We need our own adjustable steering tie rod for 200 cc quads, the link between the arm on the steering column and the arm on a front knuckle. The quad builders we supply fit two per vehicle, and they're tired of rods that rattle after one muddy season. Plan on 50,000 rods a year. It has to survive mud, hosing down and outdoor storage, with no greasing in service. Works cost should stay under €8.

It ships at 406 mm between swivel centres, with at least 18 mm of length adjustment in total. A mechanic must be able to set the toe with nothing unbolted from the vehicle and only one size of spanner. It carries 1,500 N in push and pull, with half as much again in hand before anything yields or buckles, plus up to 500 N along the swivel's own axis. Each end must turn freely and tilt at least 18° every way, with no more than 0.2 mm of play. Keep it under 0.8 kg, and no deeper than 36 mm from the arm's face to the back of the joint when it sits square, or it gets too close to the wheel.

The arms are fixed: forged steel, 10 mm thick, running across the rod, both on the same side of it. Each has an 11.1 mm hole, reamed from the rod's side to a 1:8 taper that measures 11.85 to 11.90 mm at the face. The vehicle supplies M10 x 1.25 castle nuts, 12 mm tall with slots starting 8 mm up, tightened to 30 N m, and 2.5 mm split pins. We're a forging and machining shop. We aren't certified to weld steering parts, and the die shop can cut only one pair of forging dies for this job.

---

**What the arm does to the joint**

The 1,500 N runs along the rod, but the arm sits to one side of it. Whatever enters the arm's taper is therefore a cantilever, and its bending will set the joint's sizes. The rod itself sees plain push and pull, provided the load passes through its axis. The 500 N along the swivel tries to pull the joint apart or push its back out.

An open rod end with a bolt through its eye would be cheap, but mud gets straight to the bearing face. I choose a closed ball joint: a ball stud in a plastic seat, packed with 1 to 2 g of lithium grease for life, under a rubber boot. A grease nipple on the back would stand out some 8 mm. The joint is already 31.9 mm deep, so the nipple would break the 36 mm limit.

**Ball, neck and tilt**

Tilt stops when the stud's neck meets the housing's mouth. I want the mouth 2 mm smaller than the ball, so that the stud stays captive even if the seat wears away, and a seat wall of 1.5 mm. With a 10 mm neck, a 16 mm ball then tilts only 15.7°. An 18 mm ball in a 21 mm bore with a 16 mm mouth gives asin(16/21) − asin(10/21) = 21.2°.

The neck can't be much thicker, because 12 mm would cut the tilt to 14.8°. The bending moment grows toward the arm, though, so the stem swells to 12 mm once it is clear of the mouth. Left at 10 mm up to the collar, it would see 1,500 × 15.5 / 98 = 237 MPa there. At 12 mm it sees 137 MPa. The highest nominal bending stress is at the arm's face, 18.7 mm from the ball's centre: 1,500 × 18.7 / 163 = 172 MPa. That calls for 42CrMo4, quenched and tempered.

The taper is 12 mm across at the collar and 6.5 mm long. It seats 1.2 mm above the collar, or 0.8 mm in the largest hole, so the collar never touches the arm and the taper alone holds. A longer taper would only run into the plain 11.1 mm hole. The split-pin hole is 9.8 mm above the arm's far face, within the nut's slots.

At 100,000 studs a year I cold head the blank and roll the thread, which avoids turning an 18 mm bar down to 10 mm. Ball and stem are then turned, the pin hole is drilled, and the taper and ball are ground after hardening.

**Holding the ball without play**

Two seat halves would meet at the ball's equator, exactly where the steering load presses. I use one acetal cup with six slots that stop 2 mm above the equator. The unbroken band below them has about 127 mm² of projected area, so it bears 1,500 / 127 = 12 MPa on average. The cup is moulded with straight fingers and leaves a plain mould. Pressing it into the housing bends the fingers in over the ball.

A small rib on the cup's foot, moulded 0.3 mm high, is crushed to 0.1 mm by the closing plate. It takes up tolerances, preloads the ball and seals the back.

A screwed plug could close the housing, but it means cutting a large thread in 100,000 housings a year. The cost limit decides for a blanked steel disc, 1.9 mm thick, under a 1 mm lip rolled in by 45°.

**A neck that ducks under the boot**

The boot starts 2 mm above the ball's centre and is 33 mm across, so a neck centred on the rod's axis would run into it. A straight neck set 4 mm low would clear it, but it would put 6 N m into the rod and add 107 MPa at the shank's 8.3 mm thread relief. Instead the neck drops below the boot and climbs again to a shank in line with the ball's centre. Only the neck is bent. Its section is about 108 mm² and lies 3.3 mm off the axis, which gives about 50 MPa.

This shape suits a drop forging in C45, with one flat parting, 5° of draft and the pocket for the ball already sunk. One pair of dies makes both ends, because the two housings differ only in the hand of their thread.

**Setting the toe**

With opposite threads at the two ends, turning the bar changes the length while both studs stay bolted up: 2.5 mm a turn with M10 x 1.25. A jam nut locks each end, tightened to 20 N m. Ordinary M10 nuts are 16 or 17 mm across flats, so I buy the small hexagon series at 14 mm and make the bar 14 mm too. One spanner size then does everything.

A welded tube is ruled out by the shop. The bar is solid bright C45 hexagon, sawn, with its ends turned, drilled and tapped. A 17 mm hexagon would weigh about 0.6 kg and bring the rod to nearly 0.9 kg.

The bar is 334 mm long and each shank 36 mm. As shipped, 27 mm of shank is in the bar, and 1 mm is left between nut and housing. Each end can screw out 10 mm and still keep 16 mm of full thread.

**Boot, finish and assembly**

The boot is compression moulded chloroprene, held by a two-turn spring wire ring at each end. The steel gets 8 µm of yellow passivated zinc, except the ball, which runs bare in grease, and the rings, which get black zinc flake.

Assembly of each end:
1. Grease the ball, put the seat over it, and push stud and seat in from the back. The 14.5 mm collar passes the 16 mm mouth.
2. Drop in the plate and roll the lip.
3. Fit the boot with its large ring, then the small ring.
4. Run on the jam nut and screw the end into the bar, both ends equally.

**Check against the brief**

- Centres 406 mm as shipped: met.
- Adjustment: met, 22 mm in total, from 404 to 426 mm. It is lopsided, with only 2 mm on the short side. I chose to ship with the threads nearly buried, and a vehicle that needs less than 404 mm can't be set with this rod. The quad builders have yet to say whether any does; if so, the bar must be made shorter.
- Toe set on the vehicle, one spanner size: met, 14 mm.
- 1,500 N with half in hand: to be tested, because of the shanks. A jam nut at 30 N m would stretch its shank with roughly 30 / (0.2 × 0.010) = 15 kN, or 245 MPa on 61 mm² of thread, which would leave the C45 little in hand before the rod's own load is added. Tightening twists the shank too, and normalised C45 yields at 305 to 340 MPa. So the jam nuts get only 20 N m, which gives 10 kN and 164 MPa; the test must also show that they stay tight. The rest holds on calculation. At 2,250 N the stud sees 258 MPa, or 503 MPa even with its own nut's 245 MPa added in full, and yields at 750 MPa or more. The housing's neck sees about 75 MPa, against 305 MPa. Even if the whole rod were as thin as the 8.3 mm relief, it would buckle at π² × 206,000 × 233 / 426² = 2,600 N, 1.7 times the load.
- Fatigue: to be tested. With notches I estimate 265 MPa at the taper's root, which leaves a factor of only about 1.3 to the endurance limit.
- 500 N along the stud: to be tested. I estimate that the lip holds about 8 kN.
- Free turning: to be tested. I expect the preloaded seat to drag with 1 to 3 N m.
- Tilt: the metal parts allow 21.2°. The boot has to fold from about 12° on, which is to be tested.
- Play: to be tested. I expect about 0.03 mm under load, and 0.1 mm more if the rib creeps away. The seat's press fit is finer than moulding usually holds, so I rely on its wall thickness, which scatters less than its diameter.
- Mass: met, 0.67 kg.
- Depth: met, 18.7 + 13.2 = 31.9 mm.
- Mud, hosing and storage without greasing: to be tested.
- €8: not costed; all pieces and the assembly must be priced before release. The shared forging, headed studs, rolled lip and stock hexagon serve it.

Two more weak spots remain. I estimate that the 30 N m nut presses the short taper at about 370 MPa, which could yield the forged arms. The quad builders must tell us the arms' steel and the width around the hole, so that this can be worked out before release. And nothing stops a mechanic from screwing the ends right out of the bar, which would cost the rider the steering. The instructions must give the 426 mm limit, but one end can be too far out even within it. So they must also limit the gap between each housing and its tightened jam nut to 11 mm, the 1 mm as shipped plus the 10 mm that the end may screw out. Words alone don't close this hazard: each end still needs a stop, or at least a limit mark on its shank, and neither is in the model yet.

design.py (build123d, millimetres) builds the pieces and their assembly, and ends with product, the parts list, where each made piece names the folder of its shop programs. Its other words: bodies: what moves as one, the first standing still; joins: how the copies of a body hold; joints: a tree, each at 0 in the pose drawn; after: joints that move first; holds_by: the pair that keeps a setting, or hand, or load; flexible: thin and springy; stops: copies that meet at the end of a range; order: each copy with the way it comes from, and how far; show: about six seconds of the product at work; stands: false if it is held, hung or bolted down; mounted: what a wall, door or bench holds; set: formed after fitting; comes_out: pulls right out; bends: pressed aside as the other moves; part_of: the larger machine; yearly: how many are made in a year; spec: the ratings, loads, sizes and flows of such a product; turn: leaves its place by turning.

FILE: design.py
"""Adjustable steering tie rod of a quad: a hexagon bar, two jam nuts and two sealed ball joints."""
from functools import cache
from math import asin, cos, degrees, pi, radians, sqrt, tan

from build123d import *


CENTRES = 406
THREAD, PITCH = 10, 1.25  # ISO 261 M10 x 1.25 on studs and shanks; one shank is left-handed
ADJUST = 10  # in service each end screws out so far, to a gap of 11 between housing and jam nut, and keeps 16 of full thread in the bar

# Bar
BAR_L, HEX_L, HEX_AF, ROUND_D = 334, 238, 14, 13.8
HEX_CHAMFER, END_CHAMFER = 30, 0.2
TAP_DRILL, DRILL_DEPTH, TAP_DEPTH, DRILL_POINT = 8.8, 37, 32, 140
MOUTH_CHAMFER, TOOL_R = 0.1, 0.4

# Jam nut, JIS B 1181 small hexagon series; tightened to 20 N m
NUT_AF, NUT_H = 14, 8

# Housing: the ball's centre is the origin, the stud points along z and the shank along x
BAR_END = (CENTRES - BAR_L) / 2
NUT_GAP = 1
SHOULDER = BAR_END - NUT_H - NUT_GAP
SHANK_END, TIP_CHAMFER = SHOULDER + 36, 1
RELIEF_D, RELIEF_W, RELIEF_R = 8.3, 2, 1
SHOULDER_D, SHOULDER_CHAMFER = 12, 30
CUP_D, PARTING, DRAFT, STOCK = 30, -3.5, 5, 1
NECK_W, FLARE_X, ROOT_X, ROOT_W, TIP_R = 12.6, 26, 6, 26, 4
NECK_TOP, NECK_BOTTOM, RAMP_FOOT, RAMP_HEAD, SHOULDER_TOP, SHOULDER_BOTTOM = 0.7, -8.5, 19.5, 25, 6, -6.5
EDGE_R, BEND_R, BLEND_R, CUP_R = 2, 3, 2, 1.5
SEAM_OUT, SEAM_T = 0.2, 0.6  # what the trimming die leaves of the flash
BOOT_SEAT = 2
GROOVE_D, GROOVE_W, BOSS_D, BOSS_TOP, BOSS_CHAMFER = 23.4, 3.8, 25, 7.8, 0.4
BORE, BORE_LEAD, MOUTH_D = 21, 0.2, 16
MOUTH_Z = sqrt(BORE**2 - MOUTH_D**2) / 2
PLATE_SEAT, RECESS_D, RECESS_R = -9.6, 24, 0.2
PLATE_D, PLATE_T, PLATE_EDGE = RECESS_D - 2 * RECESS_R, 1.9, 0.25  # the edge is the blank's roll-over
LIP_ROOT, LIP_END = -10.3, -13.2  # the lip is rolled in by 45 degrees
LIP_T, LIP_R = 1, 1.5  # its thickness and inside radius
LIP_OUT, BACK_CHAMFER = RECESS_D / 2 + LIP_T, 30
FORGED_BACK = -14.5  # stock for the lip
POCKET_FLOOR, POCKET_DRAFT, POCKET_R = 3, 7, 3  # sunk in the forging

# Ball stud: the ball's centre is the origin. The stem swells from its neck as the bending moment grows.
BALL_D, BALL_FLAT, STEM_D, STEM_R = 18, -8.5, 10, 1.5
SWELL_D, SWELL_FOOT, SWELL_HEAD, SWELL_R = 12, 11, 12.5, 2.5
COLLAR_D, COLLAR_Z, TAPER_Z, TAPER_END, THREAD_Z, STUD_TIP = 14.5, 15.5, 17.5, 24, 25, 43
COLLAR_R, TAPER_R = 1, 0.8
# The taper alone seats, in a 1:8 hole that is 11.85 across at the steering arm's face, under a nut at 30 N m.
# The collar only holds the boot, and stands 1.2 clear of the arm
TAPER_D, TAPER = 12, 1 / 8
TAPER_TOP_D = TAPER_D - TAPER * (TAPER_END - TAPER_Z)
PIN_HOLE, PIN_Z = 2.5, STUD_TIP - 4.5  # for an ISO 1234 split pin
STUD_SPIN = (55, 0)
TILT = degrees(asin(MOUTH_D / BORE) - asin(STEM_D / BORE))  # the stem lies against the mouth, which is flared to this angle

# Seat cup: one slotted piece, pressed into the bore and clamped between the ledge and the closing plate
SEAT_D, SEAT_WRAP, SEAT_CHAMFER = BORE + 0.04, 30, 3  # it wraps the ball so many degrees past the equator
SLOTS, SLOT_W, SLOT_R, SLOT_FOOT = 6, 1, 0.4, 2  # they stop short of the equator, which carries the steering load
# The plate crushes a rib on the cup's foot, which takes up the tolerances, preloads the ball and seals the back
RIB_D, RIB_MOULDED, RIB_CRUSHED = 13.5, (0.4, 0.3), (0.6, 0.1)  # width and height
CUP_FOOT = PLATE_SEAT + RIB_CRUSHED[1]
GREASE_HOLE, GREASE_RING_D, GREASE_RING_Z, GREASE_R = 7, 14.4, -6.5, 0.6

# Boot and its wire rings
BULGE_D, BULGE_LOW, BULGE_HIGH, BULGE_R, BOOT_TOP_D = 33, 6.6, 12.2, 3.2, 16
BEAD_R, FOLD_R = 0.5, 0.3
BOOT_WALL, BOOT_GRIP, HOLLOW_FOOT, HOLLOW_LOW, HOLLOW_HIGH = 1.2, 0.35, 6.8, 7.5, 11.1
RING_TURNS, COIL_GAP, RING_BITE = 2, 0.05, 0.15
LARGE_RING_D, LARGE_RING_Z, LARGE_WIRE, LARGE_GROOVE = 26.8, 4.6, 0.8, 2.2
SMALL_RING_D, SMALL_RING_Z, SMALL_WIRE, SMALL_GROOVE = 14.4, 13.9, 0.6, 1.7
LARGE_SPRING, SMALL_SPRING = 120, 35  # degrees that each is wound further than it sits


def section(*corners):
    """A face in the XZ plane through corners (x, z), or (x, z, radius) where they are rounded."""
    with BuildSketch() as sketch:
        Polygon(*[c[:2] for c in corners], align=None)
        for x, z, radius in [c for c in corners if len(c) == 3]:
            fillet(sketch.vertices().sort_by_distance((x, z))[0], radius)
    return Plane.XZ * sketch.face()


def slope(angle):
    return tan(radians(angle))


def cup_radius(z):
    return CUP_D / 2 - abs(z - PARTING) * slope(DRAFT)


def make_bar():
    """Hexagon for the spanner, with round ends; the hole at -z is tapped right-hand, the one at +z left-hand."""
    end, r = BAR_L / 2, THREAD / 2
    with BuildPart() as bar:
        with BuildSketch():
            RegularPolygon(HEX_AF / 2, 6, major_radius=False)
        extrude(amount=end)
        revolve(section(
            (0, 0), (ROUND_D / 2 + 2, 0), (ROUND_D / 2 + 2, HEX_L / 2 - 2 * slope(HEX_CHAMFER)),
            (ROUND_D / 2, HEX_L / 2, TOOL_R), (ROUND_D / 2, end - END_CHAMFER), (ROUND_D / 2 - END_CHAMFER, end), (0, end),
        ), mode=Mode.INTERSECT)
        # Blind tapped hole
        revolve(section(
            (0, end), (r + MOUTH_CHAMFER, end), (r, end - MOUTH_CHAMFER), (r, end - TAP_DEPTH),
            (TAP_DRILL / 2, end - TAP_DEPTH), (TAP_DRILL / 2, end - DRILL_DEPTH),
            (0, end - DRILL_DEPTH - TAP_DRILL / 2 / slope(DRILL_POINT / 2)),
        ), mode=Mode.SUBTRACT)
        mirror(about=Plane.XY)
    return bar.part


def make_jam_nut():
    r, drop = NUT_AF / 2 - 0.2, 2 * slope(HEX_CHAMFER)
    with BuildPart() as nut:
        with BuildSketch():
            RegularPolygon(NUT_AF / 2, 6, major_radius=False)
        extrude(amount=NUT_H)
        revolve(section(
            (THREAD / 2, 0), (r, 0), (r + 2, drop), (r + 2, NUT_H - drop), (r, NUT_H), (THREAD / 2, NUT_H),
        ), mode=Mode.INTERSECT)
    return nut.part


def pocket_section():
    """What the lower die's punch sinks into the back of the cup"""
    mouth = BORE / 2 - STOCK
    floor = mouth - (POCKET_FLOOR - FORGED_BACK) * slope(POCKET_DRAFT)
    return section(
        (0, POCKET_FLOOR), (floor, POCKET_FLOOR, POCKET_R), (mouth, FORGED_BACK, CUP_R),
        (CUP_D / 2, FORGED_BACK), (CUP_D / 2, FORGED_BACK - STOCK), (0, FORGED_BACK - STOCK),
    )


@cache
def make_forging():
    """Either housing as it leaves the dies: the cranked neck with the stock for the shank, and the cup."""
    tip, top, side = SHANK_END + 2 * STOCK, BOSS_TOP + STOCK, NECK_W / 2
    parting = Plane.XY.offset(PARTING)
    with BuildPart() as forging:
        with BuildSketch(parting) as plan:
            with BuildLine():
                Polyline((tip, 0), (tip, side), (FLARE_X, side))
                TangentArc((FLARE_X, side), (ROOT_X, ROOT_W / 2), tangent=(-1, 0))
                Polyline((ROOT_X, ROOT_W / 2), (0, ROOT_W / 2), (0, 0))
                mirror(about=Plane.XZ)
            make_face()
            fillet(plan.vertices().group_by(Axis.X)[-1], TIP_R)
        extrude(amount=top - PARTING, taper=DRAFT)
        mirror(about=parting)
        extrude(section(
            (ROOT_X, NECK_BOTTOM), (SHOULDER, SHOULDER_BOTTOM, BEND_R), (tip, SHOULDER_BOTTOM), (tip, SHOULDER_TOP),
            (RAMP_HEAD, SHOULDER_TOP, BEND_R), (RAMP_FOOT, NECK_TOP, BEND_R), (ROOT_X, NECK_TOP),
        ), CUP_D, both=True, mode=Mode.INTERSECT)
        crowns = forging.faces().filter_by(lambda f: abs(f.normal_at().Z) > 0.5)
        fillet(crowns.edges().filter_by(lambda e: abs(e.center().Y) > 1 or e.center().X > SHANK_END), EDGE_R)
        revolve(section(
            (0, FORGED_BACK), (-cup_radius(FORGED_BACK), FORGED_BACK, CUP_R), (-CUP_D / 2, PARTING),
            (-cup_radius(top), top, CUP_R), (0, top),
        ))
        fillet(forging.edges(Select.NEW), BLEND_R)
        with BuildSketch(parting):
            add(plan.sketch_local)
            Circle(CUP_D / 2)
            offset(amount=SEAM_OUT)
        extrude(amount=SEAM_T / 2, both=True)
        revolve(pocket_section(), mode=Mode.SUBTRACT)
    return forging.part


def lip_section(rolled):
    """The lip stands straight until it is rolled down on the plate's edge."""
    recess, bend = RECESS_D / 2, PLATE_SEAT - PLATE_T + RECESS_R + PLATE_EDGE
    root, knee, across = [(recess, LIP_ROOT), (LIP_OUT, LIP_ROOT)], bend - LIP_T * slope(22.5), LIP_T * sqrt(0.5)
    tip = LIP_OUT + LIP_END - knee
    lip = section(*root, (LIP_OUT, knee, LIP_R + LIP_T), (tip, LIP_END), (tip - across, LIP_END + across), (recess, bend, LIP_R))
    length = round(lip.area * lip.center().X / (LIP_T * (recess + LIP_T / 2)), 1)
    return lip if rolled else section(*root, (LIP_OUT, LIP_ROOT - length), (recess, LIP_ROOT - length))


def make_housing(rolled=True):
    """The two housings differ only in the hand of the shank's thread."""
    r, recess, relief_end = THREAD / 2, RECESS_D / 2, SHOULDER + RELIEF_W
    with BuildPart() as housing:
        add(make_forging())
        # Shank
        revolve(section(
            (SHOULDER - 3 * slope(SHOULDER_CHAMFER), SHOULDER_D / 2 + 3), (SHOULDER, SHOULDER_D / 2), (SHOULDER, RELIEF_D / 2, RELIEF_R),
            (relief_end, RELIEF_D / 2, RELIEF_R), (relief_end + r - RELIEF_D / 2, r), (SHANK_END - TIP_CHAMFER, r), (SHANK_END, r - TIP_CHAMFER),
            (SHANK_END, 0), (SHANK_END + 3 * STOCK, 0), (SHANK_END + 3 * STOCK, SHOULDER_D / 2 + 3),
        ), Axis.X, mode=Mode.SUBTRACT)
        # Boot groove and flared mouth
        flare = MOUTH_D / 2 + (BOSS_TOP - MOUTH_Z) * slope(TILT)
        revolve(section(
            (0, MOUTH_Z), (MOUTH_D / 2, MOUTH_Z), (flare, BOSS_TOP), (BOSS_D / 2 - BOSS_CHAMFER, BOSS_TOP), (BOSS_D / 2, BOSS_TOP - BOSS_CHAMFER),
            (BOSS_D / 2, BOOT_SEAT + GROOVE_W), (GROOVE_D / 2, BOOT_SEAT + GROOVE_W), (GROOVE_D / 2, BOOT_SEAT),
            (CUP_D / 2, BOOT_SEAT), (CUP_D / 2, BOSS_TOP + 2 * STOCK), (0, BOSS_TOP + 2 * STOCK),
        ), mode=Mode.SUBTRACT)
        # Ledge, bore, plate shoulder and lip
        Sphere(BORE / 2, mode=Mode.SUBTRACT)
        revolve(section(
            (0, 0), (BORE / 2, 0), (BORE / 2, PLATE_SEAT + BORE_LEAD), (BORE / 2 + BORE_LEAD, PLATE_SEAT), (recess, PLATE_SEAT, RECESS_R),
            (recess, LIP_ROOT), (LIP_OUT, LIP_ROOT), (CUP_D / 2, LIP_ROOT + (CUP_D / 2 - LIP_OUT) * slope(BACK_CHAMFER)),
            (CUP_D / 2, FORGED_BACK), (0, FORGED_BACK),
        ), mode=Mode.SUBTRACT)
        revolve(lip_section(rolled))
    return housing.part


def make_ball_stud():
    """Ball, stem, collar, taper and thread in one piece, with a cross hole for the split pin."""
    r, stem, swell, collar = THREAD / 2, STEM_D / 2, SWELL_D / 2, COLLAR_D / 2
    foot, root = (sqrt(BALL_D**2 / 4 - BALL_FLAT**2), BALL_FLAT), (stem, sqrt(BALL_D**2 - STEM_D**2) / 2)
    neck, head, under, over = (stem, SWELL_FOOT), (swell, SWELL_HEAD), (swell, COLLAR_Z), (TAPER_D / 2, TAPER_Z)
    with BuildPart() as stud:
        with BuildSketch(Plane.XZ) as profile:
            with BuildLine():
                ThreePointArc(foot, (BALL_D / 2, 0), root)
                Polyline(
                    root, neck, head, under, (collar, COLLAR_Z), (collar, TAPER_Z), over, (TAPER_TOP_D / 2, TAPER_END),
                    (r, THREAD_Z), (r, STUD_TIP - TIP_CHAMFER), (r - TIP_CHAMFER, STUD_TIP), (0, STUD_TIP), (0, BALL_FLAT), foot,
                )
            make_face()
            for corner, radius in ((root, STEM_R), (neck, SWELL_R), (under, COLLAR_R), (over, TAPER_R)):
                fillet(profile.vertices().sort_by_distance(corner)[0], radius)
        revolve()
        with Locations(Plane.YZ.shift_origin((0, 0, PIN_Z))):
            Cylinder(PIN_HOLE / 2, COLLAR_D, mode=Mode.SUBTRACT)
    return stud.part


def make_seat_cup(fitted=True):
    """Moulded with straight fingers, which the housing's ledge bends in over the ball as it is pressed home"""
    ball, side, wrap = BALL_D / 2, SEAT_D / 2, radians(SEAT_WRAP)
    rib, (width, height) = RIB_D / 2, RIB_CRUSHED if fitted else RIB_MOULDED
    crest = [(rib + way * width / 2, CUP_FOOT - height) for way in (-1, 1)] if fitted else [(rib, CUP_FOOT - height)]
    with BuildPart() as cup:
        # Fingers; the slots between them narrow as they close
        if fitted:
            Sphere(side)
            revolve(section((0, 0), (side, 0), (side, side * tan(wrap))), mode=Mode.INTERSECT)
            length, gape = side, SLOT_W
        else:
            length, gape = (ball + side) / 2 * wrap, SLOT_W + pi * (ball + side) * (1 - cos(wrap)) / SLOTS
            revolve(section((ball, 0), (side, 0), (side, length), (ball, length)))
        slot = section((-SLOT_W / 2, SLOT_FOOT, SLOT_R), (SLOT_W / 2, SLOT_FOOT, SLOT_R), (gape / 2, length), (-gape / 2, length))
        for k in range(SLOTS // 2):
            extrude(Rot(0, 0, k * 360 / SLOTS) * slot, SEAT_D, both=True, mode=Mode.SUBTRACT)
        # Cup and rib
        revolve(section(
            (GREASE_HOLE / 2, 0), (GREASE_HOLE / 2, CUP_FOOT), (rib - width / 2, CUP_FOOT), *crest, (rib + width / 2, CUP_FOOT),
            (side - SEAT_CHAMFER, CUP_FOOT), (side, CUP_FOOT + SEAT_CHAMFER), (side, 0),
        ))
        Sphere(ball, mode=Mode.SUBTRACT)
        # A ring groove holds grease, as do the slots and the hole
        revolve(section((0, 0), (GREASE_RING_D / 2, 0), (GREASE_RING_D / 2, GREASE_RING_Z, GREASE_R), (0, GREASE_RING_Z)), mode=Mode.SUBTRACT)
    return cup.part


def make_closing_plate():
    """Shuts the back of the housing, under its rolled lip"""
    with BuildPart() as plate:
        with BuildSketch():
            Circle(PLATE_D / 2)
        extrude(amount=PLATE_T)
        chamfer(plate.edges().sort_by(Axis.Z)[0], PLATE_EDGE)
    return plate.part


def boot_outside():
    """From the housing up: bead, waist for the large ring, bulge, throat for the small ring, and lip."""
    waist, throat = (LARGE_RING_D - LARGE_WIRE) / 2 + RING_BITE, (SMALL_RING_D - SMALL_WIRE) / 2 + RING_BITE
    bead, bulge, lip, wide, narrow = CUP_D / 2, BULGE_D / 2, BOOT_TOP_D / 2, LARGE_GROOVE / 2, SMALL_GROOVE / 2
    return [
        (bead, BOOT_SEAT, BEAD_R), (bead, LARGE_RING_Z - wide, BEAD_R),
        (waist, LARGE_RING_Z - wide, FOLD_R), (waist, LARGE_RING_Z + wide, FOLD_R),
        (bulge, BULGE_LOW, BULGE_R), (bulge, BULGE_HIGH, BULGE_R),
        (throat, SMALL_RING_Z - narrow, FOLD_R), (throat, SMALL_RING_Z + narrow, FOLD_R),
        (lip, SMALL_RING_Z + narrow, FOLD_R), (lip, COLLAR_Z, FOLD_R),
    ]


def boot_inside():
    """The boot's bores are smaller than the stem and the groove"""
    stem, groove, ledge = SWELL_D / 2 - BOOT_GRIP, GROOVE_D / 2 - BOOT_GRIP, BOOT_SEAT + GROOVE_W
    bulge, radius = BULGE_D / 2 - BOOT_WALL, BULGE_R - BOOT_WALL
    return [
        (stem, COLLAR_Z, COLLAR_R), (stem, SMALL_RING_Z - SMALL_GROOVE / 2 - BOOT_WALL, BEAD_R),
        (bulge, HOLLOW_HIGH, radius), (bulge, HOLLOW_LOW, radius),
        (BOSS_D / 2, HOLLOW_FOOT), (BOSS_D / 2, ledge), (groove, ledge, FOLD_R), (groove, BOOT_SEAT),
    ]


def make_boot():
    with BuildPart() as boot:
        revolve(section(*boot_outside(), *boot_inside()))
    return boot.part


def wire_ring(diameter, wire):
    """Two close turns of spring wire that squeeze the boot on its seat all round."""
    pitch = wire + COIL_GAP
    with BuildPart() as ring:
        with BuildLine():
            path = Helix(pitch, RING_TURNS * pitch, diameter / 2, center=(0, 0, -RING_TURNS * pitch / 2))
        with BuildSketch(Plane(path @ 0, z_dir=path % 0)):
            Circle(wire / 2)
        sweep(is_frenet=True)
    return ring.part


def make_large_ring():
    return wire_ring(LARGE_RING_D, LARGE_WIRE)


def make_small_ring():
    return wire_ring(SMALL_RING_D, SMALL_WIRE)


AXIS_Z = BULGE_D / 2
ENDS = [Plane((0, way * CENTRES / 2, AXIS_Z), x_dir=(0, -way, 0), z_dir=(-1, 0, 0)).location for way in (-1, 1)]

if __name__ == "__main__":
    housing, nut, stud, boot = make_housing(), make_jam_nut(), make_ball_stud(), make_boot()
    on_shank = Pos(BAR_END - NUT_H, 0, 0) * Rot(0, 90, 0)
    assembly = Compound(children=[
        Plane((0, 0, AXIS_Z), x_dir=(0, 0, 1), z_dir=(0, 1, 0)).location * make_bar(),  # Bar-1
        ENDS[0] * housing,  # Housing RH-1
        ENDS[1] * housing,  # Housing LH-1
        ENDS[0] * on_shank * nut,  # Jam nut RH-1
        ENDS[1] * on_shank * nut,  # Jam nut LH-1
        *[end * Rot(0, 0, spin) * stud for end, spin in zip(ENDS, STUD_SPIN)],  # Ball stud
        *[end * make_seat_cup() for end in ENDS],  # Seat cup
        *[end * Pos(0, 0, PLATE_SEAT - PLATE_T) * make_closing_plate() for end in ENDS],  # Closing plate
        *[end * boot for end in ENDS],  # Boot
        *[end * Pos(0, 0, LARGE_RING_Z) * make_large_ring() for end in ENDS],  # Large ring
        *[end * Pos(0, 0, SMALL_RING_Z) * make_small_ring() for end in ENDS],  # Small ring
    ])

ZINC, BLACK_ZINC = "#cdc283 zinc steel", "#26282c zinc steel"  # yellow passivated zinc; black zinc flake
STEERING_LOAD = 1500
NEAR, FAR = [0, -CENTRES / 2, AXIS_Z], [0, CENTRES / 2, AXIS_Z]
STUD_WAY, BACK_WAY, ALONG = [-1, 0, 0], [1, 0, 0], [0, 1, 0]
TURNS, LOOSE, OFF = [360 * travel / PITCH for travel in (ADJUST, NUT_GAP, SHANK_END - SHOULDER + NUT_H)]


def thread(male, start, end, left=False):
    return {"male": male, "d": THREAD, "pitch": PITCH, "from": start, "to": end, "left": left}


def end_pieces(k, hand):
    return [f"Housing {hand}-1", *[f"{name}-{k}" for name in ("Seat cup", "Closing plate", "Boot", "Large ring")]]


def end_joins(k, hand):
    """The seat is pressed in and the lip is rolled over the plate. The large ring clamps the boot on the housing."""
    housing, boot = f"Housing {hand}-1", f"Boot-{k}"
    return [
        [f"Seat cup-{k}", housing, "press"], [housing, f"Closing plate-{k}", "stake"],
        [f"Large ring-{k}", boot, "clamp"], [boot, housing, "clamp"],
    ]


def end_steps(k, hand, outward):
    return [
        {"group": f"{hand} ball", "steps": [{"put": [f"Ball stud-{k}"]}, {"put": [f"Seat cup-{k}"], "from": BACK_WAY, "travel": 20}]},
        {"group": f"{hand} boot", "steps": [{"put": [f"Boot-{k}"]}, {"put": [f"Large ring-{k}"], "in_place": "opened"}]},
        {"group": f"{hand} end", "steps": [
            {"put": [f"Housing {hand}-1"]},
            {"put": [f"@{hand} ball"], "from": BACK_WAY, "travel": 60},
            {"put": [f"Closing plate-{k}"], "from": BACK_WAY, "travel": 10},
            {"put": [f"@{hand} boot"], "from": STUD_WAY, "travel": 45},
            {"put": [f"Small ring-{k}"], "in_place": "opened"},
            {"put": [f"Jam nut {hand}-1"], "from": [0, -outward, 0], "travel": 40},
        ]},
        {"put": [f"@{hand} end"], "from": [0, outward, 0], "travel": 35},
    ]


SHANK = [SHOULDER + RELIEF_W, 0, 0], [SHANK_END, 0, 0]
product = {
    "name": "Adjustable steering tie rod",
    "yearly": 50000,
    "part_of": "quad steering",

    # Each joint is also packed with 1 to 2 g of lithium grease, which is not drawn
    "pieces": {
        "Bar": {"folder": "bar", "material": "steel C45", "finish": ZINC, "threads": [
            thread(False, [0, 0, way * BAR_L / 2], [0, 0, way * (BAR_L / 2 - TAP_DEPTH)], left=way > 0) for way in (-1, 1)]},
        "Housing RH": {"folder": "housing_rh", "material": "steel C45", "finish": ZINC, "set": True, "threads": [thread(True, *SHANK)]},
        "Housing LH": {"folder": "housing_lh", "material": "steel C45", "finish": ZINC, "set": True, "threads": [thread(True, *SHANK, left=True)]},
        "Jam nut RH": {"bought": "JIS B 1181 small hexagon nut M10x1.25, class 8", "material": "steel", "finish": ZINC, "grams": 6,
                       "threads": [thread(False, [0, 0, 0], [0, 0, NUT_H])]},
        "Jam nut LH": {"bought": "JIS B 1181 small hexagon nut M10x1.25 left-hand, class 8", "material": "steel", "finish": ZINC, "grams": 6,
                       "threads": [thread(False, [0, 0, 0], [0, 0, NUT_H], left=True)]},
        "Ball stud": {"folder": "ball_stud", "material": "alloy steel 42CrMo4", "finish": ZINC, "threads": [thread(True, [0, 0, THREAD_Z], [0, 0, STUD_TIP])]},
        "Seat cup": {"folder": "seat_cup", "material": "acetal (POM)", "finish": "white plastic", "set": True},
        "Closing plate": {"folder": "closing_plate", "material": "structural steel S355", "finish": ZINC},
        "Boot": {"folder": "boot", "material": "rubber CR", "finish": "black rubber"},
        "Large ring": {"folder": "large_ring", "material": "spring steel", "finish": BLACK_ZINC, "flexible": True},
        "Small ring": {"folder": "small_ring", "material": "spring steel", "finish": BLACK_ZINC, "flexible": True},
    },
    "bodies": {
        "near end": end_pieces(1, "RH"), "bar": ["Bar-1"], "far end": end_pieces(2, "LH"),
        "near nut": ["Jam nut RH-1"], "far nut": ["Jam nut LH-1"],
        "near stud": ["Ball stud-1", "Small ring-1"], "far stud": ["Ball stud-2", "Small ring-2"],
    },
    "joins": [*end_joins(1, "RH"), *end_joins(2, "LH")],
    # Nothing stops the ends or the nuts: past the working travel, TURNS, they screw right off.
    "joints": [
        {"name": "near lock", "type": "screw", "on": "near end", "moves": "near nut", "at": NEAR, "axis": ALONG, "pitch": PITCH,
         "range": [-LOOSE, OFF], "comes_out": True, "after": {"bar": OFF}, "holds_by": ["Jam nut RH-1", "Bar-1"]},
        {"name": "far lock", "type": "screw", "on": "far end", "moves": "far nut", "at": FAR, "axis": ALONG, "pitch": -PITCH,
         "range": [-LOOSE, OFF], "comes_out": True, "after": {"far thread": -OFF}, "holds_by": ["Jam nut LH-1", "Bar-1"]},
        {"name": "bar", "type": "screw", "on": "near end", "moves": "bar", "at": NEAR, "axis": ALONG, "pitch": PITCH,
         "range": [-LOOSE, OFF], "comes_out": True, "after": {"near lock": -LOOSE, "far lock": -LOOSE}, "holds_by": ["Jam nut RH-1", "Bar-1"]},
        {"name": "far thread", "type": "screw", "on": "bar", "moves": "far end", "at": FAR, "axis": ALONG, "pitch": -PITCH,
         "range": [-OFF, LOOSE], "comes_out": True, "after": {"far lock": -LOOSE}, "holds_by": ["Jam nut LH-1", "Bar-1"]},
        # Each stud spins without end, and tilt and lean together keep within one cone of TILT
        {"name": "near ball", "type": "ball", "on": "near end", "moves": "near stud", "at": NEAR, "axis": STUD_WAY,
         "range": {"tilt": [-TILT, TILT], "lean": [-TILT, TILT], "turn": [-180, 180]}, "holds_by": ["Seat cup-1", "Ball stud-1"]},
        {"name": "far ball", "type": "ball", "on": "far end", "moves": "far stud", "at": FAR, "axis": STUD_WAY,
         "range": {"tilt": [-TILT, TILT], "lean": [-TILT, TILT], "turn": [-180, 180]}, "holds_by": ["Seat cup-2", "Ball stud-2"]},
    ],
    "stops": [
        {"joint": "near lock", "at": -LOOSE, "between": ["Jam nut RH-1", "Housing RH-1"]},
        {"joint": "far lock", "at": -LOOSE, "between": ["Jam nut LH-1", "Housing LH-1"]},
        {"joint": "bar", "at": -LOOSE, "between": ["Bar-1", "Jam nut RH-1"]},
        {"joint": "far thread", "at": LOOSE, "between": ["Bar-1", "Jam nut LH-1"]},
        *[{"joint": f"{end} ball.{swing}", "at": way * TILT, "between": [f"Ball stud-{k}", f"Housing {hand}-1"]}
          for end, k, hand in (("near", 1, "RH"), ("far", 2, "LH")) for swing in ("tilt", "lean") for way in (-1, 1)],
    ],
    "bends": [[f"Boot-{k}", f"{name}-{k}"] for name in ("Ball stud", "Small ring") for k in (1, 2)],
    "order": [{"put": ["Bar-1"]}, *end_steps(1, "RH", -1), *end_steps(2, "LH", 1)],
    "show": [
        {"move": {"near lock": -LOOSE, "far lock": -LOOSE}, "seconds": 0.5},
        {"move": {"bar": TURNS / 2, "far thread": -TURNS / 2}, "seconds": 1.6},
        {"move": {"near lock": TURNS / 2, "far lock": TURNS / 2}, "seconds": 1},
        {"move": {"near ball.turn": 100, "far ball.turn": 100, "near ball.tilt": 12, "far ball.tilt": -12}, "seconds": 0.8},
        {"move": {"near ball.turn": -100, "far ball.turn": -100, "near ball.tilt": -12, "far ball.tilt": 12}, "seconds": 1},
        {"move": {"near ball.tilt": 0, "far ball.tilt": 0, "near ball.lean": 12, "far ball.lean": 12}, "seconds": 0.6},
        {"move": {"near ball.turn": 0, "far ball.turn": 0, "near ball.lean": 0, "far ball.lean": 0}, "seconds": 0.6},
    ],
    "stands": False,
    "mounted": ["Ball stud-1"],
    "spec": {
        "size": [CENTRES + BULGE_D, STUD_TIP - LIP_END, BULGE_D],
        "grams": 670,
        "mates": [["Ball stud-1", "M10x1.25"], ["Ball stud-2", "M10x1.25"]],
        "loads": [{"on": "Ball stud-2", "newtons": STEERING_LOAD, "way": [0, way, 0], "at": FAR} for way in (-1, 1)],
    },
}
